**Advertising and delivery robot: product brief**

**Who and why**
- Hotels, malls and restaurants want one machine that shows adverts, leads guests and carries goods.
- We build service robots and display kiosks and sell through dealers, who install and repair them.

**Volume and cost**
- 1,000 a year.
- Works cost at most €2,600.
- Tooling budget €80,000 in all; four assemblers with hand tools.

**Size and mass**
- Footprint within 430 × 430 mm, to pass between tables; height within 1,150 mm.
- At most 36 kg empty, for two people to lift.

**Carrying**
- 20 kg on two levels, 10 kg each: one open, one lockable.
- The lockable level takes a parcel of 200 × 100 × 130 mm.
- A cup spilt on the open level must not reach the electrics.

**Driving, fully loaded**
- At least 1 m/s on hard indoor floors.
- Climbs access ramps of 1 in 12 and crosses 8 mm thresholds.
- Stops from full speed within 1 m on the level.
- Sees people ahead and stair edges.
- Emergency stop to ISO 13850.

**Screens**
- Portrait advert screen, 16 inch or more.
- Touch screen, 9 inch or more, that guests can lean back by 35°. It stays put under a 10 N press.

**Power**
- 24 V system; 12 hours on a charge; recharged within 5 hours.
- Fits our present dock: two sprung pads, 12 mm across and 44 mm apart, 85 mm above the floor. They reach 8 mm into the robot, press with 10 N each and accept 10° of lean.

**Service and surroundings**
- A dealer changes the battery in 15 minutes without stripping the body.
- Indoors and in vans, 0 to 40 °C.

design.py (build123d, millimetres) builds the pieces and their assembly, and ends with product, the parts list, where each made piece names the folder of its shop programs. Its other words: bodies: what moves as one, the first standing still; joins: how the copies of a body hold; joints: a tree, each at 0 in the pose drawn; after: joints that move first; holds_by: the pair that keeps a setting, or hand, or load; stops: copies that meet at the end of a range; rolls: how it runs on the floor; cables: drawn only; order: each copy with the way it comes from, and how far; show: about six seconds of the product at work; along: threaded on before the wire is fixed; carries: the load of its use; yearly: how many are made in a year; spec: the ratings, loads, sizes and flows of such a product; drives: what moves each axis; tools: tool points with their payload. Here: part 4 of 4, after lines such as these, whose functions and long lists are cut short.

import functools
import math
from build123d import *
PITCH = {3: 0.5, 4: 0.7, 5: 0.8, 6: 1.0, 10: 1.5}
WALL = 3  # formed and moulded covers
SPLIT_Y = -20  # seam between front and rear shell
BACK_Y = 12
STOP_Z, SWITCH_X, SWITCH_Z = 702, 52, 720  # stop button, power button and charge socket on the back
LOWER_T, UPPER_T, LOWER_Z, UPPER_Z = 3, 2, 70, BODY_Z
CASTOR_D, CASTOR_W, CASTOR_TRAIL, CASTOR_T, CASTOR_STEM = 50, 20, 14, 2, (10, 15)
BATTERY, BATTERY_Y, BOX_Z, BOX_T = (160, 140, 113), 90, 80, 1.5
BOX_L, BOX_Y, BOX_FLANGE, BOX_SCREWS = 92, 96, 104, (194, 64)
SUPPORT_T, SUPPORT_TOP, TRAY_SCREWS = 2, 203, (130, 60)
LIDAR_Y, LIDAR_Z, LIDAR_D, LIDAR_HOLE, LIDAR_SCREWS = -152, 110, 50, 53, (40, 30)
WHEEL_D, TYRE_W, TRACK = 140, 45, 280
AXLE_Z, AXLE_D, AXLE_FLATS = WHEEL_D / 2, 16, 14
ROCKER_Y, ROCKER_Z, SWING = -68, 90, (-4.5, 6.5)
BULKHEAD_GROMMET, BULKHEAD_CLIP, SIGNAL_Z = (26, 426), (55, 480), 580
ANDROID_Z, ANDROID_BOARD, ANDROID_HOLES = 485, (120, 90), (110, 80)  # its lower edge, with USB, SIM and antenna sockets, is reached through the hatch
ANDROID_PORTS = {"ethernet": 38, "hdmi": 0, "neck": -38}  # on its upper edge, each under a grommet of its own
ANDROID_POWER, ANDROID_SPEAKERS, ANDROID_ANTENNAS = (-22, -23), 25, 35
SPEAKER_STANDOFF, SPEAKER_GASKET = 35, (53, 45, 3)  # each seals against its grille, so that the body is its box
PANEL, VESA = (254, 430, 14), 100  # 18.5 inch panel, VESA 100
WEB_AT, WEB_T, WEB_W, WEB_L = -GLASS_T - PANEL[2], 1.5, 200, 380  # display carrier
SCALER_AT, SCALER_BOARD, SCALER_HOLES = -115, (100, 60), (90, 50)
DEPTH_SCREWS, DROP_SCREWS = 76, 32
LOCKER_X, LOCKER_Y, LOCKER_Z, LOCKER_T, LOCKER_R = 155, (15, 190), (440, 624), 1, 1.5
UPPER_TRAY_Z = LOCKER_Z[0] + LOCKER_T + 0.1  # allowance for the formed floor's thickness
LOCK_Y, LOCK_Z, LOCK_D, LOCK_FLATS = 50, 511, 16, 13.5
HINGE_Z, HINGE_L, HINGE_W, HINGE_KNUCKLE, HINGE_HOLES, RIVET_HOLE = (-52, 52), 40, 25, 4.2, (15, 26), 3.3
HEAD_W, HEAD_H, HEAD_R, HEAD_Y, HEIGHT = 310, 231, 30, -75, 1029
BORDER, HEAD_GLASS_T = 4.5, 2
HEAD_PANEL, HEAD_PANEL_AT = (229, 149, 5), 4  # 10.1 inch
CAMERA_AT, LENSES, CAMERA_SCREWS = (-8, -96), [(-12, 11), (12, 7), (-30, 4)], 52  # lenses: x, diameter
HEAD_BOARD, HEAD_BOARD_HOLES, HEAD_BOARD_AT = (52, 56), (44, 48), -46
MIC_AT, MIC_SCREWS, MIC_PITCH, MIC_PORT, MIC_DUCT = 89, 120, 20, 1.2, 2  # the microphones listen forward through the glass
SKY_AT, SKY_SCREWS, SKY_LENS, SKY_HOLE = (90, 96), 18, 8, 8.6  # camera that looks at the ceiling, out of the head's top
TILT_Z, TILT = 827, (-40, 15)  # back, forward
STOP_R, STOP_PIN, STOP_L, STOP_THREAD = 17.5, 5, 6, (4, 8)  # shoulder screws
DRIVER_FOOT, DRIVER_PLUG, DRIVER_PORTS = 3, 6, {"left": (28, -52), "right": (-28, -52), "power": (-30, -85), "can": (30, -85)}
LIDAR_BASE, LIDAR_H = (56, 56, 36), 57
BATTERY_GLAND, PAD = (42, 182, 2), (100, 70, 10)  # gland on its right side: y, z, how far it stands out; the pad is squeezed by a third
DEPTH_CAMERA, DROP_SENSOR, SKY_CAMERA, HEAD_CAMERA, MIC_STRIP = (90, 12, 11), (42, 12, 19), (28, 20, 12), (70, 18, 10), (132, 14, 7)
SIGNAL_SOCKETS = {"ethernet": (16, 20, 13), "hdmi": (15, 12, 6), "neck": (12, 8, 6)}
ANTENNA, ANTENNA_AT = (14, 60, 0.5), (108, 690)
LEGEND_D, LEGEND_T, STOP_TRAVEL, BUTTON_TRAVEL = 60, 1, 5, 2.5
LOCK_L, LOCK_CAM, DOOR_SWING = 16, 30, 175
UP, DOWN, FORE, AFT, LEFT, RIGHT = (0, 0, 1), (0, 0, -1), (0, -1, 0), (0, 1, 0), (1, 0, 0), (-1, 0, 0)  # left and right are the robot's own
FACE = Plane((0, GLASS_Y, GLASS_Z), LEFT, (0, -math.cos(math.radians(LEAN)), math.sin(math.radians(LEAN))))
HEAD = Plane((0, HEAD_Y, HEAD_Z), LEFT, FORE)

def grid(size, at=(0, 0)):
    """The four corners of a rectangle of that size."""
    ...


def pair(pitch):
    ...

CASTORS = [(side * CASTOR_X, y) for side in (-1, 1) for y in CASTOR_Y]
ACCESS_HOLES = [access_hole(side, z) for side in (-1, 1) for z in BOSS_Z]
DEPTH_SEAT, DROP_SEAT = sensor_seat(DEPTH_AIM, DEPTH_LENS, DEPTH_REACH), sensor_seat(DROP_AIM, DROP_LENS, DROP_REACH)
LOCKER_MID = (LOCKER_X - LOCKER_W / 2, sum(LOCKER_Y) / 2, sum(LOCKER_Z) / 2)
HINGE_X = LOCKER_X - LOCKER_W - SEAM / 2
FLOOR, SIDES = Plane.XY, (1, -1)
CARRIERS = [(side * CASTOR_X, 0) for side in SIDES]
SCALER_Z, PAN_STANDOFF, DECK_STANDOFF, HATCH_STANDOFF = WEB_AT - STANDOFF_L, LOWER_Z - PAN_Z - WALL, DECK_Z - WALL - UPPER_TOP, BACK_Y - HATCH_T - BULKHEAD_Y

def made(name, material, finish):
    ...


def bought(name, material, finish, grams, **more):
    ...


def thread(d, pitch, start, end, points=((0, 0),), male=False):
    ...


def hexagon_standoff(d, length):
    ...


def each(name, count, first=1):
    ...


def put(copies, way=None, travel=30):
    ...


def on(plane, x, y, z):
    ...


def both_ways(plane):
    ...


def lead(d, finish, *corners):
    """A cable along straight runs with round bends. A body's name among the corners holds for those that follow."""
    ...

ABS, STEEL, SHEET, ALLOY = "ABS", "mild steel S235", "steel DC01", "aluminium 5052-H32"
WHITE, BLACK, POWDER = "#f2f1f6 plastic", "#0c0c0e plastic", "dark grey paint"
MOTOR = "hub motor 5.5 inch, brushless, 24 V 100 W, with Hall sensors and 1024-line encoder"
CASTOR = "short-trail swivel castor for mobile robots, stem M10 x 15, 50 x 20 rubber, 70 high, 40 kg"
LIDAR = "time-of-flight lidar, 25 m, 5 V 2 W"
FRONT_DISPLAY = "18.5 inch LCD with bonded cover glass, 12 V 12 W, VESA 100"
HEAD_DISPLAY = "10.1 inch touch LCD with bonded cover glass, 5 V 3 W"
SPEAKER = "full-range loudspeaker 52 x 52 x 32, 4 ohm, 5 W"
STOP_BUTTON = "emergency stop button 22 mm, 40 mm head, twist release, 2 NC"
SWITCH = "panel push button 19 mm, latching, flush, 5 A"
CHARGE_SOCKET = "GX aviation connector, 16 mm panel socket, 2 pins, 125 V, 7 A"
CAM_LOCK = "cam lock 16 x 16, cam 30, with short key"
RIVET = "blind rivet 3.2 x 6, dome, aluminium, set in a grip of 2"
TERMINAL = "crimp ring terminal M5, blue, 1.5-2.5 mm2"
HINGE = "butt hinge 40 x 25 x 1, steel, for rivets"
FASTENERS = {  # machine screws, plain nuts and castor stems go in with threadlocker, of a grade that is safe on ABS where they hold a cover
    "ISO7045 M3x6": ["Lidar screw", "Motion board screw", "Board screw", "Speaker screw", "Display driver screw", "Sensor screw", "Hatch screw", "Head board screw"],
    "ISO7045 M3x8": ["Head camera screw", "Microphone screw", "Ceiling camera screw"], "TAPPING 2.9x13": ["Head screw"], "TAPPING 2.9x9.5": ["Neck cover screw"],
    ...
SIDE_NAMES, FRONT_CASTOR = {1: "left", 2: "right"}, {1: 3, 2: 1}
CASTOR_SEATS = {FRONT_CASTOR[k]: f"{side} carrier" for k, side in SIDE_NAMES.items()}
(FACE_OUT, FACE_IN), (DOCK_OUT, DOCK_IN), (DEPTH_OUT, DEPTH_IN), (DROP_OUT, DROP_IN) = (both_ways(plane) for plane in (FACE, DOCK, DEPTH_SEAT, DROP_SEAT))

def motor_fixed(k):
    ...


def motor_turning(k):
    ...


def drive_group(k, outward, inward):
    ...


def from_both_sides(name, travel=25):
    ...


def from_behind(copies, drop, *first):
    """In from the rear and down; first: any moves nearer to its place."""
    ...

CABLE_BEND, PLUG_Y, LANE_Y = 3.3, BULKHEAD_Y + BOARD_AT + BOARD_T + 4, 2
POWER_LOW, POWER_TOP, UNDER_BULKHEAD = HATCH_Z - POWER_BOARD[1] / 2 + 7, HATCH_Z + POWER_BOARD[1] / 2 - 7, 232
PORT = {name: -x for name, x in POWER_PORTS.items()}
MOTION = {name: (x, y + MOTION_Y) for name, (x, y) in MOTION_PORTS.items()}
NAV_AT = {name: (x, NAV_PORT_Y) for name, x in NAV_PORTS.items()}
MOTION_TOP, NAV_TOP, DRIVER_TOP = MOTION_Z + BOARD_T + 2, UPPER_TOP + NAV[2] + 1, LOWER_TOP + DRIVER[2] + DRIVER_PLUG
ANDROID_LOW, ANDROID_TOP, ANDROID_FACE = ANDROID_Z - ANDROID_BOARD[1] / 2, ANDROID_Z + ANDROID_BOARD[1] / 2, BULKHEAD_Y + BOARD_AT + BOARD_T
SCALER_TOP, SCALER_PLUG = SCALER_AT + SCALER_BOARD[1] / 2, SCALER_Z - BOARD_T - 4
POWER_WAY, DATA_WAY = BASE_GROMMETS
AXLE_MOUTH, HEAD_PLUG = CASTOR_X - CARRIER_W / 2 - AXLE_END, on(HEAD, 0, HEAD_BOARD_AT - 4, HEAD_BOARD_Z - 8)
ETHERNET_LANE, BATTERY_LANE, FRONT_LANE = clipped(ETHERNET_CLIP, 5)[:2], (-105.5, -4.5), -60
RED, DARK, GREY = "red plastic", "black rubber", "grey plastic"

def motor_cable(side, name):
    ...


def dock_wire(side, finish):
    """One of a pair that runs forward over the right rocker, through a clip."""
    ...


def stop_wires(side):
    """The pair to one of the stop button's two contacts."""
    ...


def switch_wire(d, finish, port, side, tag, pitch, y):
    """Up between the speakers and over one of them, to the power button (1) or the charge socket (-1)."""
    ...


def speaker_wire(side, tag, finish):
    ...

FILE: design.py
def antenna_lead(side):
    """Down the rear shell and round to the Android board's lower edge, where it is plugged in through the hatch."""
    x, socket, y, z = side * ANTENNA_AT[0], side * ANDROID_ANTENNAS, ANDROID_FACE + 3, ANDROID_LOW - 10
    return lead(1.2, GREY, (x, BACK_Y - WALL - 1, ANTENNA_AT[1] - ANTENNA[1] / 2 + 2), (x, 5, 630), (side * 74, 5, 560), (side * 74, 5, z), (socket, 5, z), (socket, y, z), (socket, y, ANDROID_LOW))


def signal_way(name):
    """Straight up from a socket of the Android board, and forward through its grommet."""
    x, y = -ANDROID_PORTS[name], ANDROID_FACE + SIGNAL_SOCKETS[name][2] / 2
    return [(x, y, ANDROID_TOP), (x, y, SIGNAL_Z), (x, FRONT_LANE, SIGNAL_Z)]


product = {
    "name": "Advertising and delivery robot",
    "yearly": 1000,
    "pieces": {
        **made("Belly pan", ABS, BLACK), **made("Skirt", ABS, WHITE), **made("Slot liner", ABS, BLACK), **made("Rear deck", ABS, WHITE),
        **made("Front shell", ABS, WHITE), **made("Rear shell", ABS, WHITE), **made("Shell boss", ABS, WHITE), **made("Foot boss", ABS, WHITE), **made("Seam tongue", ABS, WHITE), **made("Hatch", ABS, WHITE),
        **made("Lower tray", ABS, "#c9a273 plastic"), **made("Upper tray", ABS, WHITE), **made("Lower mat", "silicone", "grey rubber"), **made("Upper mat", "silicone", "grey rubber"),
        **made("Sensor strip", "PC", "#9a98a2 plastic"), **made("Sensor window", "PC", "#1c1a20 plastic"), **made("Neck collar", "acrylic", "#7a3038 plastic"),
        **made("Dock block", ABS, BLACK), **made("Dock contact", "brass C360", "nickel"),
        **made("Lower plate", STEEL, POWDER), **made("Upper plate", STEEL, POWDER), **made("Spacer post", "free-cutting steel 11SMnPb30", "blackened steel"),
        **made("Wheel carrier", "aluminium 6061-T6", "aluminium"), **made("Axle cap", STEEL, "zinc steel"), **made("Rocker post", "aluminium 6061-T6", "aluminium"), **made("Rocker pin", "steel C45", "blackened steel"),
        **made("Battery box", SHEET, POWDER), **made("Tray support", SHEET, POWDER), **made("Lidar riser", SHEET, POWDER),
        **made("Frame foot", STEEL, POWDER), **made("Frame sill", STEEL, POWDER), **made("Upright", STEEL, POWDER), **made("Crossbar", STEEL, POWDER), **made("Neck plate", STEEL, POWDER),
        **made("Shell spacer", "aluminium 6061-T6", "aluminium"), **made("Locker spacer", "aluminium 6061-T6", "aluminium"), **made("Bulkhead", ALLOY, "aluminium"), **made("Display carrier", ALLOY, "aluminium"),
        **made("Power board", "FR4", "green"), **made("Motion board", "FR4", "green"),
        **made("Locker hood", SHEET, "white paint"), **made("Locker floor", SHEET, "white paint"), **made("Locker door", SHEET, "white paint"),
        **made("Left locker bracket", STEEL, "white paint"), **made("Right locker bracket", STEEL, "white paint"),
        **made("Neck post", "aluminium 6061-T6", "black anodised aluminium"), **made("Left head bracket", STEEL, "zinc steel"), **made("Right head bracket", STEEL, "zinc steel"), **made("Pivot bush", "phosphor bronze", "bronze"),
        **made("Head plate", ALLOY, "aluminium"), **made("Head rim", ABS, WHITE), **made("Head glass tape", "foam", "black foam"), **made("Head back", ABS, WHITE), **made("Neck cover", ABS, WHITE),
        **{name: {"bought": standard} for standard, names in FASTENERS.items() for name in names},
        "Pan standoff": hexagon_standoff(4, PAN_STANDOFF), "Deck standoff": hexagon_standoff(4, DECK_STANDOFF), "Hatch standoff": hexagon_standoff(3, HATCH_STANDOFF), "Speaker standoff": hexagon_standoff(3, SPEAKER_STANDOFF),
        "Blind rivet": bought(RIVET, "aluminium AlMg3.5", "aluminium", 0.16, set=True), "Rivet mandrel": bought(RIVET, "mild steel", "zinc steel", 0.18),
        "Castor head": bought(CASTOR, "zinc steel", "zinc steel", 48, threads=thread(10, PITCH[10], 0, CASTOR_STEM[1], male=True)), "Castor fork": bought(CASTOR, "zinc steel", "zinc steel", 78), "Castor wheel": bought(CASTOR, "rubber", "grey", 33),
        "Motor stator": bought(MOTOR, "steel", "steel", 900), "Motor winding": bought(MOTOR, "copper", "copper", 300), "Motor encoder": bought(MOTOR, "FR4", "green", 6),
        "Motor bearing inner ring": bought(MOTOR, "steel", "steel", 16), "Motor bearing outer ring": bought(MOTOR, "steel", "steel", 23),
        "Motor magnets": bought(MOTOR, "neodymium magnet", "nickel", 170), "Motor rotor": bought(MOTOR, "aluminium, with a steel yoke", "black paint", 560), "Tyre": bought(MOTOR, "rubber", "black rubber", 240),
        "Rocker bush": bought("flanged composite bush 14 x 16 x 12, flange 22", "mild steel strip with sintered bronze and PTFE lining", "tin-plated steel", 5.6),
        "Rocker buffer": bought("push-in rubber bumper 14 x 3, for a 6 mm hole, 3 mm panel", "rubber NBR", "black rubber", 0.7),
        "Rocker washer": bought("thick washer DIN 7349 M6, 6.4 x 17 x 3", "zinc steel", "zinc steel", 4.6),
        "Stop pin": bought("shoulder screw 5 x 6, M4, 12.9", "alloy steel 12.9", "blackened steel", 3.4, threads=thread(4, PITCH[4], -2, -STOP_THREAD[1], male=True)),
        **{name: bought("rubber grommet for a 20 mm hole, 20 x 15, 2 mm panel", "rubber", "black rubber", 2, flexible=True) for name in ("Base grommet", "Bulkhead grommet")},
        "Signal grommet": bought("rubber grommet for a 30 mm hole, 30 x 24, 2 mm panel", "rubber", "black rubber", 3.4, flexible=True),
        "Cable bush": bought("split push-in strain relief bush 15 x 5, for a 6 mm cable, nylon", "pa6", "black plastic", 1.2),
        "Base cable clip": bought("open screw-on cable clip 7 mm, 10 wide, M4, nylon, black", "pa6", "black plastic", 0.7, flexible=True),
        "Ethernet clip": bought("nylon P-clip 5 mm, 10 wide, M4, black", "pa6", "black plastic", 0.7, flexible=True),
        "Hole plug": bought("hole plug 13 mm, flat head 16.5, panel 0.8 to 3.2", "pa66", WHITE, 0.7),
        "Tray seal": bought("self-adhesive closed-cell foam tape 10 x 6, 290 long", "foam", "black foam", 2.3),
        "Speaker gasket": bought("self-adhesive foam gasket for a 52 mm loudspeaker, 3 thick", "foam", "black foam", 0.15),
        "Edge trim": bought("U-channel edge trim 3 x 7 for 1 mm sheet, 0.6 m long", "rubber EPDM", "grey rubber", 9),
        "Tray stop": bought("self-adhesive rubber foot 10 x 5", "rubber", "grey rubber", 0.4),
        "Battery": bought("lithium-ion battery 25.9 V 26 Ah, 30 A, with protection board (BMS), thermistor and XT60 lead", "lithium cells in a PVC sleeve", "blue plastic", 4000),
        "Battery pad": bought("self-adhesive foam pad 100 x 70 x 10", "foam", "black foam", 7),
        "Motor driver": bought("two-channel brushless servo driver 24 V, 15 A peak a channel, CAN, quick-stop input, reports its supply voltage", "aluminium", "black anodised aluminium", 380),
        "Lidar base": bought(LIDAR, "aluminium", "black paint", 130, threads=thread(3, 0.5, 0, 6, grid(LIDAR_SCREWS))), "Lidar head": bought(LIDAR, "PC", "black plastic", 40),
        "Navigation computer": bought("fanless Linux navigation computer 12 V 7 W", "aluminium", "black anodised aluminium", 320),
        "Android board": bought("Android board 12 V 5 W with Wi-Fi, Bluetooth, 4G and audio amplifier", "FR4", "green", 95),
        "Display driver": bought("HDMI to LVDS display driver board 12 V 1 W", "FR4", "green", 35),
        "Head board": bought("head interface board 5 V 0.5 W with USB hub, display bridge and tilt sensor", "FR4", "green", 14),
        "Front panel": bought(FRONT_DISPLAY, "steel", "zinc steel", 1300, threads=thread(4, 0.7, 0, 8, grid((VESA, VESA)))), "Front glass": bought(FRONT_DISPLAY, "glass", "#08080a plastic", 860),
        "Head panel": bought(HEAD_DISPLAY, "steel", "zinc steel", 190), "Head glass": bought(HEAD_DISPLAY, "glass", "#08080a plastic", 330),
        "Head camera": bought("8 MP camera module with infrared camera, USB 5 V 0.5 W", "PC", "#24242a plastic", 18, threads=thread(3, 0.5, 0, 6, pair(CAMERA_SCREWS))),
        "Depth camera": bought("stereo depth camera, USB 5 V 1.5 W", "aluminium", "black paint", 32, threads=thread(3, 0.5, 0, 6, pair(DEPTH_SCREWS))),
        "Drop sensor": bought("time-of-flight obstacle and drop sensor 5 V 0.3 W", "PC", "black plastic", 10, threads=thread(3, 0.5, 0, 6, pair(DROP_SCREWS))),
        "Ceiling camera": bought("infrared positioning camera, 120 degrees, USB 5 V 0.5 W", "PC", "black plastic", 15, threads=thread(3, 0.5, 0, 6, pair(SKY_SCREWS))),
        "Microphone strip": bought("six-microphone array, USB 5 V 0.3 W", "PC", "black plastic", 16, threads=thread(3, 0.5, 0, 6, pair(MIC_SCREWS))),
        "Antenna": bought("self-adhesive flexible antenna 60 x 14", "PET", "black plastic", 1),
        "Speaker frame": bought(SPEAKER, "zinc steel", "zinc steel", 67), "Speaker magnet": bought(SPEAKER, "hard ferrite", "black ferrite", 37),
        "Speaker terminals": bought(SPEAKER, "tinned brass on fibre board", "tin", 0.4), "Speaker cone": bought(SPEAKER, "paper", "black paper", 1.4, flexible=True),
        "Stop legend plate": bought("emergency stop legend plate 60 mm", "PVC", "yellow plastic", 3),
        "Stop button body": bought(STOP_BUTTON, "pa6", "black plastic", 14, threads=thread(22, 1.5, -13, -0.5, male=True)), "Stop button head": bought(STOP_BUTTON, "pa6", "red plastic", 14),
        "Stop button nut": bought(STOP_BUTTON, "pa6", "grey plastic", 4, threads=thread(22, 1.5, -8, -2)), "Stop button contacts": bought(STOP_BUTTON, "pa6", "grey plastic", 28),
        "Power switch": bought(SWITCH, "stainless steel 304", "stainless steel", 21.6, threads=thread(19, 1, 0, -16, male=True)), "Power button": bought(SWITCH, "stainless steel 304", "stainless steel", 3.6),
        "Power switch nut": bought(SWITCH, "nickel brass", "nickel", 4.2, threads=thread(19, 1, -2, -5)),
        "Charge socket": bought(CHARGE_SOCKET, "zinc alloy, nickel plated", "nickel", 11.7, threads=thread(16, 1, 0, 11.5, male=True)), "Charge socket nut": bought(CHARGE_SOCKET, "brass, nickel plated", "nickel", 1.4, threads=thread(16, 1, 2, 4)),
        "Ring terminal": bought(TERMINAL, "copper, tinned", "tin", 0.76), "Terminal sleeve": bought(TERMINAL, "pvc", "blue plastic", 0.09),
        "Lock barrel": bought(CAM_LOCK, "zinc die-cast", "chrome", 11.6, threads=thread(LOCK_D, 1, 0, -LOCK_L, male=True)), "Lock nut": bought(CAM_LOCK, "zinc steel", "zinc steel", 2.2, threads=thread(LOCK_D, 1, 0, 2.5)),
        "Lock plug": bought(CAM_LOCK, "zinc die-cast, with a zinc steel cam", "zinc steel", 16.5), "Key": bought(CAM_LOCK, "brass, nickel-plated", "nickel", 6),
        "Fixed hinge leaf": bought(HINGE, "zinc steel", "zinc steel", 6.3), "Moving hinge leaf": bought(HINGE, "zinc steel", "zinc steel", 4.5),
        "Friction washer": bought("friction washer 8 x 28 x 1.5", "woven friction lining", "brown", 1.5),
        "Disc spring": bought("disc spring DIN 2093 B, 16 x 8.2 x 0.6, 410 N", "spring steel 51CrV4", "phosphated, dark grey", 0.7, flexible=True),
    },
    "bodies": {
        "chassis": ["Lower plate-1"],
        **{f"{side} carrier": [f"Wheel carrier-{k}", f"Axle cap-{k}", f"Castor head-{FRONT_CASTOR[k]}", *motor_fixed(k), *(c for name in ("Rocker bush", "Cap screw") for c in each(name, 2, 2 * k - 1))] for k, side in SIDE_NAMES.items()},
        **{f"{side} wheel": motor_turning(k) for k, side in SIDE_NAMES.items()},
        **{f"castor fork {k}": [f"Castor fork-{k}"] for k in range(1, 5)},
        **{f"castor wheel {k}": [f"Castor wheel-{k}"] for k in range(1, 5)},
        "head": [*(f"{name}-1" for name in ("Head plate", "Head board", "Head camera", "Ceiling camera", "Microphone strip", "Left head bracket", "Right head bracket", "Head rim", "Head glass tape", "Head glass", "Head panel", "Head back", "Neck cover")),
                 *(c for name in ("Head plate nut", "Head board standoff", "Head board screw", "Head bracket screw") for c in each(name, 4)),
                 *(c for name in ("Head camera screw", "Ceiling camera screw", "Microphone screw", "Friction washer", "Neck cover screw") for c in each(name, 2)), *each("Head screw", 6)],
        "door": ["Locker door-1", "Lock barrel-1", "Lock nut-1", *each("Moving hinge leaf", 2), *each("Blind rivet", 4), *each("Rivet mandrel", 4)],
        "lock plug": ["Lock plug-1", "Key-1"],
        "stop head": ["Stop button head-1"],
        "power button": ["Power button-1"],
    },
    "joins": [
        *([c, plate, "press"] for name, count, plate in (
            ("Motion board standoff", 4, "Upper plate-1"), ("Board standoff", 8, "Bulkhead-1"), ("Carrier nut", 4, "Display carrier-1"), ("Display driver standoff", 4, "Display carrier-1"),
            ("Head plate nut", 4, "Head plate-1"), ("Head board standoff", 4, "Head plate-1"), ("Locker stud", 4, "Locker floor-1"),
            ("Computer stud", 4, "Upper plate-1"), ("Battery box nut", 4, "Upper plate-1"),
            ("Dock nut", 2, "Lower plate-1"), ("Pan nut", 6, "Lower plate-1"), ("Driver nut", 4, "Lower plate-1"), ("Riser nut", 4, "Lower plate-1"), ("Liner nut", 6, "Upper plate-1"), ("Deck nut", 4, "Upper plate-1"),
            ("Clip stud", 3, "Upper plate-1"), ("Tray nut", 4, "Tray support-1"), ("Speaker nut", 8, "Bulkhead-1"), ("Hatch nut", 4, "Bulkhead-1")) for c in each(name, count)),
        ["Clip stud-4", "Bulkhead-1", "press"],
        *([c, f"{seat}-{k}", "press"] for k in SIDE_NAMES for name, seat in (("Rocker bush", "Wheel carrier"), ("Dowel", "Rocker post")) for c in each(name, 2, 2 * k - 1)),
        *([f"Boss insert-{k}", c, "press"] for k, c in enumerate(each("Shell boss", 6) + each("Foot boss", 2), 1)),  # melted in, with a knurl
        *([c, "Front shell-1", "glue"] for c in (*each("Shell boss", 6), *each("Foot boss", 2), *each("Seam tongue", 2), "Sensor strip-1", "Sensor window-1")),
        *([c, "Rear shell-1", "glue"] for c in (*each("Antenna", 2), "Tray seal-1")),
        *([c, "Rear shell-1", "snap"] for c in each("Hole plug", 6)),
        *([c, "Locker floor-1", "glue"] for c in each("Tray stop", 6)),
        *([f"Speaker gasket-{k}", f"Speaker cone-{k}", "glue"] for k in (1, 2)),
        ["Belly pan-1", "Skirt-1", "glue"], ["Neck collar-1", "Neck post-1", "glue"], ["Head glass tape-1", "Head rim-1", "glue"], ["Head glass-1", "Head glass tape-1", "glue"], ["Battery pad-1", "Tray support-1", "glue"],
        ["Friction washer-1", "Left head bracket-1", "glue"], ["Friction washer-2", "Right head bracket-1", "glue"],
        *([f"{name}-{k}", other, "weld"] for k in (1, 2) for name, other in (("Frame foot", "Frame sill-1"), ("Upright", "Frame sill-1"), ("Upright", "Crossbar-1"), ("Upright", "Neck plate-1"))),
        ["Locker hood-1", "Locker floor-1", "weld"],
        ["Cable bush-1", "Neck plate-1", "press"],  # its ribs bite
        *([f"Rivet mandrel-{k}", f"Blind rivet-{k}", "press"] for k in range(1, 9)),  # the rivet closes round it as it is set
        ["Lower mat-1", "Lower tray-1", "rests"], ["Upper tray-1", "Locker floor-1", "rests"], ["Upper mat-1", "Upper tray-1", "rests"],
    ],
    "joints": [
        *({"name": f"{side} suspension", "type": "hinge", "on": "chassis", "moves": f"{side} carrier", "at": [x, ROCKER_Y, ROCKER_Z], "axis": LEFT, "range": list(SWING)} for side, (x, _) in zip(SIDE_NAMES.values(), CARRIERS)),
        *({"name": f"{side} wheel", "type": "hinge", "on": f"{side} carrier", "moves": f"{side} wheel", "at": [sign * TRACK / 2, 0, AXLE_Z], "axis": LEFT} for side, sign in zip(SIDE_NAMES.values(), SIDES)),
        *({"name": f"castor swivel {k}", "type": "hinge", "on": CASTOR_SEATS.get(k, "chassis"), "moves": f"castor fork {k}", "at": [x, y, LOWER_Z], "axis": UP} for k, (x, y) in enumerate(CASTORS, 1)),
        *({"name": f"castor wheel {k}", "type": "hinge", "on": f"castor fork {k}", "moves": f"castor wheel {k}", "at": [x, y + CASTOR_TRAIL, CASTOR_D / 2], "axis": LEFT} for k, (x, y) in enumerate(CASTORS, 1)),
        {"name": "head tilt", "type": "hinge", "on": "chassis", "moves": "head", "at": [0, SPLIT_Y, TILT_Z], "axis": LEFT, "range": list(TILT), "holds_by": ["Friction washer-1", "Neck post-1"]},
        {"name": "door", "type": "hinge", "on": "chassis", "moves": "door", "at": [HINGE_X, LOCKER_Y[1] + HINGE_KNUCKLE / 2, LOCKER_MID[2]], "axis": DOWN, "range": [0, DOOR_SWING], "after": {"lock": 90}},
        {"name": "lock", "type": "hinge", "on": "door", "moves": "lock plug", "at": [-LOCKER_X, LOCK_Y, LOCK_Z], "axis": RIGHT, "range": [0, 90]},
        {"name": "stop button", "type": "slide", "on": "chassis", "moves": "stop head", "at": [0, BACK_Y + LEGEND_T, STOP_Z], "axis": FORE, "range": [0, STOP_TRAVEL]},
        {"name": "power button", "type": "slide", "on": "chassis", "moves": "power button", "at": [SWITCH_X, BACK_Y, SWITCH_Z], "axis": FORE, "range": [0, BUTTON_TRAVEL]},
    ],
    "stops": [
        *({"joint": f"{side} suspension", "at": end, "between": [f"Wheel carrier-{k}", c]} for k, side in SIDE_NAMES.items() for end, c in zip(SWING, each("Rocker buffer", 2, 2 * k - 1))),
        *({"joint": "head tilt", "at": end, "between": ["Left head bracket-1", "Stop pin-1"]} for end in TILT),
        {"joint": "door", "at": 0, "between": ["Locker door-1", "Locker hood-1"]},
    ],
    "rolls": {"along": FORE, "wheels": [["left wheel", "Tyre-1"], ["right wheel", "Tyre-2"], *([f"castor wheel {k}", f"Castor wheel-{k}"] for k in range(1, 5))]},
    "drives": [{"joint": f"{side} wheel", "by": [f"Motor stator-{k}", f"Motor rotor-{k}"], "rated": 4, "peak": 10, "speed": 984} for k, side in SIDE_NAMES.items()],
    "tools": [{"on": "Lower tray-1", "at": [0, BOX_Y, SUPPORT_TOP + WALL], "payload_kg": 10}, {"on": "Upper tray-1", "at": [*LOCKER_MID[:2], UPPER_TRAY_Z + WALL], "payload_kg": 10}],
    "carries": [{"on": ["Lower tray-1"], "newtons": 100}, {"on": ["Upper tray-1"], "newtons": 100}],
    # Rails. Battery: 24 V (25.9 nominal), 30 A at most, by its own lead to the power board. Charge: dock contacts and socket, 7 A, each by its blocking diodes, then a 10 A fuse.
    # Motor: 24 V, 20 A fuse, by the relay and an inrush limiter to the motor driver. Released, the relay shorts the driver's supply through the limiter,
    # so that the motors brake through the driver's diodes with no power: on a ramp the robot creeps, and it can still be pushed slowly.
    # Stop: one NC contact of the button feeds the driver's quick-stop input, the other the relay's coil. The driver brakes at once, and a capacitor holds the relay 2 s more.
    # After each stop the motion board asks the driver for its supply voltage, and so finds a stuck contact or relay.
    # Each hub motor: three phases of 15 A peak, Hall sensors and encoder in one cable to its channel of the driver, which also brakes it.
    # The driver ramps starts at 0.5 m/s2 and quick stops at 1.2 m/s2. It reverses only onto the dock, at 0.2 m/s.
    # Logic: 5 A fuse and power button; 12 V, 4 A for navigation computer, Android board and display driver; 5 V, 2 A for the motion board.
    # Motion board: CAN to the driver, serial link to the navigation computer, drop sensor, inertial sensor on board; it reads the stop button, the dock and the charging lead.
    # Navigation computer: lidar and depth camera by USB, Ethernet to the Android board.
    # Android board: HDMI to the display driver, two speakers, two antennas, and the neck cable to the head's panel, cameras and microphones.
    # The ceiling camera tilts with the head and keeps the zenith in view; the head board's tilt sensor gives its angle.
    "cables": [
        lead(7, RED, (-BATTERY[0] / 2 - BATTERY_GLAND[2], *BATTERY_GLAND[:2]), (BATTERY_LANE[0], *BATTERY_GLAND[:2]), (*BATTERY_LANE, BATTERY_GLAND[1]), (PORT["battery"], BATTERY_LANE[1], BATTERY_GLAND[1]),
             (PORT["battery"], BATTERY_LANE[1], 230), (PORT["battery"], PLUG_Y, 265), (PORT["battery"], PLUG_Y, POWER_LOW)),
        lead(7, RED, (PORT["motor"], PLUG_Y, POWER_LOW), (PORT["motor"], PLUG_Y, UNDER_BULKHEAD), (POWER_WAY[0] + 3, POWER_WAY[1], UNDER_BULKHEAD), (POWER_WAY[0] + 3, POWER_WAY[1], 156), (*DRIVER_PORTS["power"], 124), (*DRIVER_PORTS["power"], DRIVER_TOP)),
        motor_cable(1, "left"), motor_cable(-1, "right"), dock_wire(1, RED), dock_wire(-1, DARK),
        lead(4, DARK, (PORT["motion"], PLUG_Y, POWER_LOW), (PORT["motion"], PLUG_Y, 220), (*MOTION["power"], 220), (*MOTION["power"], MOTION_TOP)),
        lead(4, DARK, (PORT["nav"], PLUG_Y, POWER_LOW), (PORT["nav"], PLUG_Y, 250), (*NAV_AT["power"], 250), (*NAV_AT["power"], NAV_TOP)),
        lead(4, GREY, (*MOTION["can"], MOTION_TOP), (*MOTION["can"], 210), (DATA_WAY[0] - 3, DATA_WAY[1], 210), (DATA_WAY[0] - 3, DATA_WAY[1], 158), (*DRIVER_PORTS["can"], 128), (*DRIVER_PORTS["can"], DRIVER_TOP)),
        lead(4, GREY, (15, LIDAR_Y + LIDAR_BASE[1] / 2, 122), (15, -106, 122), (DATA_WAY[0] + 3, -106, 122), (DATA_WAY[0] + 3, DATA_WAY[1], 145), (DATA_WAY[0] + 3, DATA_WAY[1], 235), (*NAV_AT["lidar"], 235), (*NAV_AT["lidar"], NAV_TOP)),
        lead(4, GREY, (*MOTION["link"], MOTION_TOP), (*MOTION["link"], 235), (*NAV_AT["link"], 235), (*NAV_AT["link"], NAV_TOP)),
        lead(3, GREY, on(DROP_SEAT, 0, -DROP_SENSOR[1] / 2, 6), on(DROP_SEAT, 0, -19, 6), (0, -75, 222), (*MOTION["drop"], 222), (*MOTION["drop"], MOTION_TOP)),
        lead(5, "blue plastic", *signal_way("ethernet"), (-ANDROID_PORTS["ethernet"], FRONT_LANE, 545), (*ETHERNET_LANE, 505), (*ETHERNET_LANE, 330), (*NAV_AT["ethernet"], 255), (*NAV_AT["ethernet"], NAV_TOP)),
        lead(5, DARK, *signal_way("hdmi"), (-ANDROID_PORTS["hdmi"], FRONT_LANE, 530), on(FACE, -19, -20, SCALER_PLUG), on(FACE, -19, SCALER_TOP, SCALER_PLUG)),
        lead(4, DARK, (PORT["display"], PLUG_Y, POWER_TOP), (PORT["display"], PLUG_Y, BULKHEAD_GROMMET[1] + 2), (PORT["display"], -70, BULKHEAD_GROMMET[1] + 2), on(FACE, -35, SCALER_TOP + 40, SCALER_PLUG), on(FACE, -35, SCALER_TOP, SCALER_PLUG)),
        lead(2, GREY, on(FACE, 0, SCALER_AT - SCALER_BOARD[1] / 2, SCALER_PLUG), on(FACE, 0, -175, SCALER_PLUG), on(FACE, 0, -175, WEB_AT)),
        lead(4, GREY, on(DEPTH_SEAT, -DEPTH_CAMERA[0] / 2, 0, 5.5), on(DEPTH_SEAT, -80, 0, 5.5), on(FACE, -80, 205, -45), on(FACE, -62, 150, -45), on(FACE, -62, -170, -45), (*NAV_AT["depth"], 260), (*NAV_AT["depth"], NAV_TOP)),
        lead(6, DARK, *signal_way("neck"), (-ANDROID_PORTS["neck"], FRONT_LANE, 630), (0, -52, 690), (0, -52, 712), (0, SPLIT_Y, 746), (0, SPLIT_Y, TILT_Z - 15), "head", (0, SPLIT_Y + 10, HEAD_PLUG[2]), HEAD_PLUG),
        lead(4, DARK, (PORT["android"], PLUG_Y, POWER_TOP), (PORT["android"], PLUG_Y, 414), (PORT["android"], -1, 434), (PORT["android"], -1, ANDROID_Z + ANDROID_POWER[1]), (PORT["android"], ANDROID_FACE + 8, ANDROID_Z + ANDROID_POWER[1])),
        *stop_wires(1), *stop_wires(-1),
        *(switch_wire(2, RED, "button", 1, tag, 4.75, -22) for tag in SIDES),
        *(switch_wire(3, finish, "socket", -1, tag, 3.8, -1.5) for tag, finish in ((1, RED), (-1, DARK))),
        *(speaker_wire(side, tag, finish) for side in SIDES for tag, finish in ((1, RED), (-1, DARK))),
        *(antenna_lead(side) for side in SIDES),
        lead(1, GREY, "head", on(HEAD, CAMERA_AT[0], CAMERA_AT[1] + HEAD_CAMERA[1] / 2, -13), on(HEAD, CAMERA_AT[0], HEAD_BOARD_AT - HEAD_BOARD[1] / 2, -13)),
        lead(1, GREY, "head", on(HEAD, -4, HEAD_BOARD_AT + HEAD_BOARD[1] / 2, -13), on(HEAD, -4, -5, -13), on(HEAD, -4, -5, -HEAD_GLASS_T - HEAD_PANEL[2])),
        lead(2, GREY, "head", on(HEAD, 6, MIC_AT - MIC_STRIP[1] / 2, -15), on(HEAD, 6, 20, -15), on(HEAD, 6, 0, -13), on(HEAD, 6, HEAD_BOARD_AT + HEAD_BOARD[1] / 2, -13)),
        lead(2, GREY, "head", on(HEAD, SKY_AT[0], SKY_AT[1] - SKY_CAMERA[1] / 2, -13), on(HEAD, SKY_AT[0], 70, -13), on(HEAD, 12, 0, -13), on(HEAD, 12, HEAD_BOARD_AT + HEAD_BOARD[1] / 2, -13)),
    ],
    "order": [
        put("Lower plate-1"), put(each("Pan nut", 6), UP), put(each("Driver nut", 4) + each("Riser nut", 4), DOWN), put(each("Dock nut", 2), DOCK_IN, 10), put(each("Rocker buffer", 4), UP),
        *drive_group(1, LEFT, RIGHT), *drive_group(2, RIGHT, LEFT), put(each("Spacer post", 4), UP), put(each("Lower plate screw", 8), DOWN, 20), put(each("Pan standoff", 6), DOWN),
        *(put([f"Castor head-{k}", f"Castor fork-{k}", f"Castor wheel-{k}"], DOWN) for k in range(1, 5)), put(each("Castor nut", 2), UP),
        {"group": "dock", "steps": [
            put("Dock block-1"), put(each("Dock contact", 2), DOCK_OUT), put(each("Contact washer", 2), DOCK_IN), put(each("Contact nut", 2), DOCK_IN),
            *(put([f"Ring terminal-{k}", f"Terminal sleeve-{k}"], DOCK_IN) for k in (1, 2)), put(each("Terminal nut", 2), DOCK_IN)]},
        put("@dock", DOCK_OUT), put(each("Dock screw", 2), DOCK_OUT),
        put("Motor driver-1", UP, 110), put(each("Driver screw", 4), UP),
        {"group": "lidar", "steps": [put("Lidar riser-1"), put(["Lidar base-1", "Lidar head-1"], UP), put(each("Lidar screw", 4), DOWN, 10)]},
        put("@lidar", UP, 110), put(each("Riser screw", 4), UP),
        {"group": "upper plate", "steps": [
            put("Upper plate-1"), put(each("Motion board standoff", 4) + each("Computer stud", 4) + each("Battery box nut", 4) + each("Deck nut", 4), DOWN), put(each("Liner nut", 6) + each("Clip stud", 3), UP),
            *(put(each(name, 3), DOWN) for name in ("Base cable clip", "Clip washer", "Clip nut")),
            put(each("Base grommet", 2), UP), put("Slot liner-1", DOWN, 50), put(each("Liner screw", 6), DOWN), put(each("Deck standoff", 4), UP)]},
        put("@upper plate", UP, 60), put(each("Post screw", 2), UP),  # the leads are then pressed into their open clips
        {"group": "frame", "steps": [
            put("Frame sill-1"), *from_both_sides("Frame foot"), put(each("Upright", 2), UP), put("Crossbar-1", AFT), put("Neck plate-1", UP),
            put("Neck post-1", UP), put(each("Neck screw", 4), DOWN), put("Cable bush-1", DOWN), put("Neck collar-1", UP, 70)]},
        put("@frame", UP), put(each("Frame screw", 4), UP, 40),
        put("Navigation computer-1", UP), put(each("Computer nut", 4), UP), put("Motion board-1", UP), put(each("Motion board screw", 4), UP),
        {"group": "bulkhead", "steps": [
            put("Bulkhead-1"), put(each("Board standoff", 8) + each("Speaker nut", 8) + each("Hatch nut", 4), FORE), put("Clip stud-4", AFT),
            put(["Bulkhead grommet-1", *each("Signal grommet", 3)], FORE, 25), put(each("Hatch standoff", 4) + each("Speaker standoff", 8), AFT), put(["Power board-1", "Android board-1"], AFT, 50), put(each("Board screw", 8), AFT),
            *(put([f"Speaker {part}-{k}" for part in ("frame", "magnet", "cone", "terminals")], AFT, 40) for k in (1, 2)), put(each("Speaker screw", 8) + each("Speaker gasket", 2), AFT)]},
        put("@bulkhead", FORE, 60), put(each("Shell spacer", 6) + each("Locker spacer", 4), AFT), put(each("Bulkhead screw", 10), FORE),
        put("Ethernet clip-1", FORE), put("Clip washer-4", FORE), put("Clip nut-4", FORE),

        {"group": "display", "steps": [
            put("Display carrier-1"), put(each("Carrier nut", 4), FORE, 10), put(each("Display driver standoff", 4), FACE_OUT), put(["Front panel-1", "Front glass-1"], FACE_OUT), put(each("Panel screw", 4), FACE_IN),
            put("Display driver-1", FACE_IN, 130), put(each("Display driver screw", 4), FACE_IN),
            put("Depth camera-1", DEPTH_OUT), put(each("Sensor screw", 2), DEPTH_IN), put("Drop sensor-1", DROP_OUT), put(each("Sensor screw", 2, 3), DROP_IN)]},
        put("@display", FORE, 60), put(each("Carrier screw", 4), AFT),
        put("Rear deck-1", AFT, 230), put(each("Deck screw", 4), UP),
        {"group": "rear shell", "steps": [
            put("Rear shell-1"), put("Stop legend plate-1", AFT), put(["Stop button body-1", "Stop button head-1"], AFT), put("Stop button nut-1", FORE, 40), put("Stop button contacts-1", FORE),
            put(["Power switch-1", "Power button-1"], AFT, 50), put("Power switch nut-1", FORE, 50), put("Charge socket-1", FORE, 50), put("Charge socket nut-1", AFT), put(each("Antenna", 2), FORE, 40), put("Tray seal-1", AFT)]},
        {"put": ["@rear shell"], "path": [[0, 6, 0], [0, 0, 18], [0, 200, 0]]}, put(each("Rear shell screw", 6), AFT),
        put(["Left locker bracket-1", "Right locker bracket-1"], AFT), put(each("Locker bracket screw", 4), AFT),
        {"group": "locker", "steps": [
            put("Locker floor-1"), put(each("Locker stud", 4), UP), put("Locker hood-1", UP, 190), put("Edge trim-1", RIGHT), {"put": each("Tray stop", 6), "path": [[0, 0, 40], [-300, 0, 0]]},
            {"put": ["Upper tray-1"], "path": [[0, 0, 18], [-300, 0, 0]]}, {"put": ["Upper mat-1"], "path": [[0, 0, 20], [-300, 0, 0]]},
            {"group": "door", "steps": [put("Locker door-1"), put("Lock barrel-1", RIGHT), put("Lock nut-1", LEFT), put("Lock plug-1", LEFT), put("Key-1", RIGHT)]},
            {"put": ["@door"], "path": [[0, 12, 0], [-40, 0, 0]]},
            *(put([f"Fixed hinge leaf-{k}", f"Moving hinge leaf-{k}"], AFT) for k in (1, 2)), *(put([f"Blind rivet-{k}", f"Rivet mandrel-{k}"], AFT) for k in range(1, 9))]},
        from_behind("@locker", 14), put(each("Locker nut", 4), DOWN),
        {"group": "head", "steps": [
            put("Head plate-1"), put(each("Head plate nut", 4), FORE), put(each("Head board standoff", 4), AFT), put(["Head board-1", "Head camera-1"], FORE), put(each("Head board screw", 4), FORE), put(each("Head camera screw", 2), AFT),
            put(["Microphone strip-1", "Ceiling camera-1"], FORE), put(each("Microphone screw", 2) + each("Ceiling camera screw", 2), AFT), put(["Left head bracket-1", "Right head bracket-1"], AFT), put(each("Head bracket screw", 4), AFT), put(each("Friction washer", 2), AFT, 50),
            put("Head rim-1", FORE), put("Head glass tape-1", FORE), put(["Head glass-1", "Head panel-1"], FORE), put("Head back-1", AFT, 80), put(each("Head screw", 6), AFT)]},
        put("@head", UP, 60),  # the brackets' screws are left slack until both pivots are tight, and are reached through the head's back
        *(put(f"Disc spring-{k}", LEFT if k < 5 else RIGHT, 25) for k in range(1, 9)), *from_both_sides("Pivot bush"), *from_both_sides("Pivot screw"), *from_both_sides("Stop pin"),
        put("Neck cover-1", AFT, 70), put(each("Neck cover screw", 2), AFT),
        {"group": "front shell", "steps": [
            put("Front shell-1"), put(each("Shell boss", 6) + each("Foot boss", 2), AFT, 50), put(each("Boss insert", 6), AFT), put(each("Boss insert", 2, 7), DOWN),  # bonded in a jig that holds the shell by its display opening
            put("Seam tongue-1", RIGHT), put("Seam tongue-2", LEFT), put("Sensor strip-1", FACE_OUT), put("Sensor window-1", FACE_OUT)]},
        put("@front shell", FORE, 200), put(each("Foot screw", 2), DOWN, 40), put(each("Front shell screw", 6), AFT, 240),
        *(put(f"Hole plug-{k}", both_ways(hole)[0], 15) for k, hole in enumerate(ACCESS_HOLES, 1)),
        {"group": "skirt", "steps": [put("Skirt-1"), put("Belly pan-1", UP, 130)]},
        put("@skirt", DOWN, 140), put(each("Pan screw", 6), DOWN, 15),
        from_behind("Battery box-1", 112), from_behind("Battery-1", 112),
        {"group": "tray support", "steps": [put("Tray support-1"), put(each("Tray nut", 4) + ["Battery pad-1"], DOWN)]}, from_behind("@tray support", 30), put(each("Battery box screw", 4), UP),
        from_behind("Lower tray-1", 17), *(from_behind(copies, 60) for copies in (each("Tray sealing washer", 4), each("Tray screw", 4), "Lower mat-1")),
        put("Hatch-1", AFT, 200), put(each("Hatch screw", 4), AFT, 200),  # once the battery is plugged in
    ],
    "show": [
        {"move": {"roll": 300}, "seconds": 1.5},
        {"move": {"head tilt": -30}, "seconds": 0.9}, {"move": {"lock": 90}, "seconds": 0.4}, {"move": {"door": 90}, "seconds": 0.8},
        {"move": {"door": 0}, "seconds": 0.7}, {"move": {"lock": 0, "head tilt": 0}, "seconds": 0.6}, {"move": {"roll": 0}, "seconds": 1.5},
    ],
    "spec": {"size": [385, 390, HEIGHT], "grams": 32000, "volts": 24, "run_hours": 12},
}
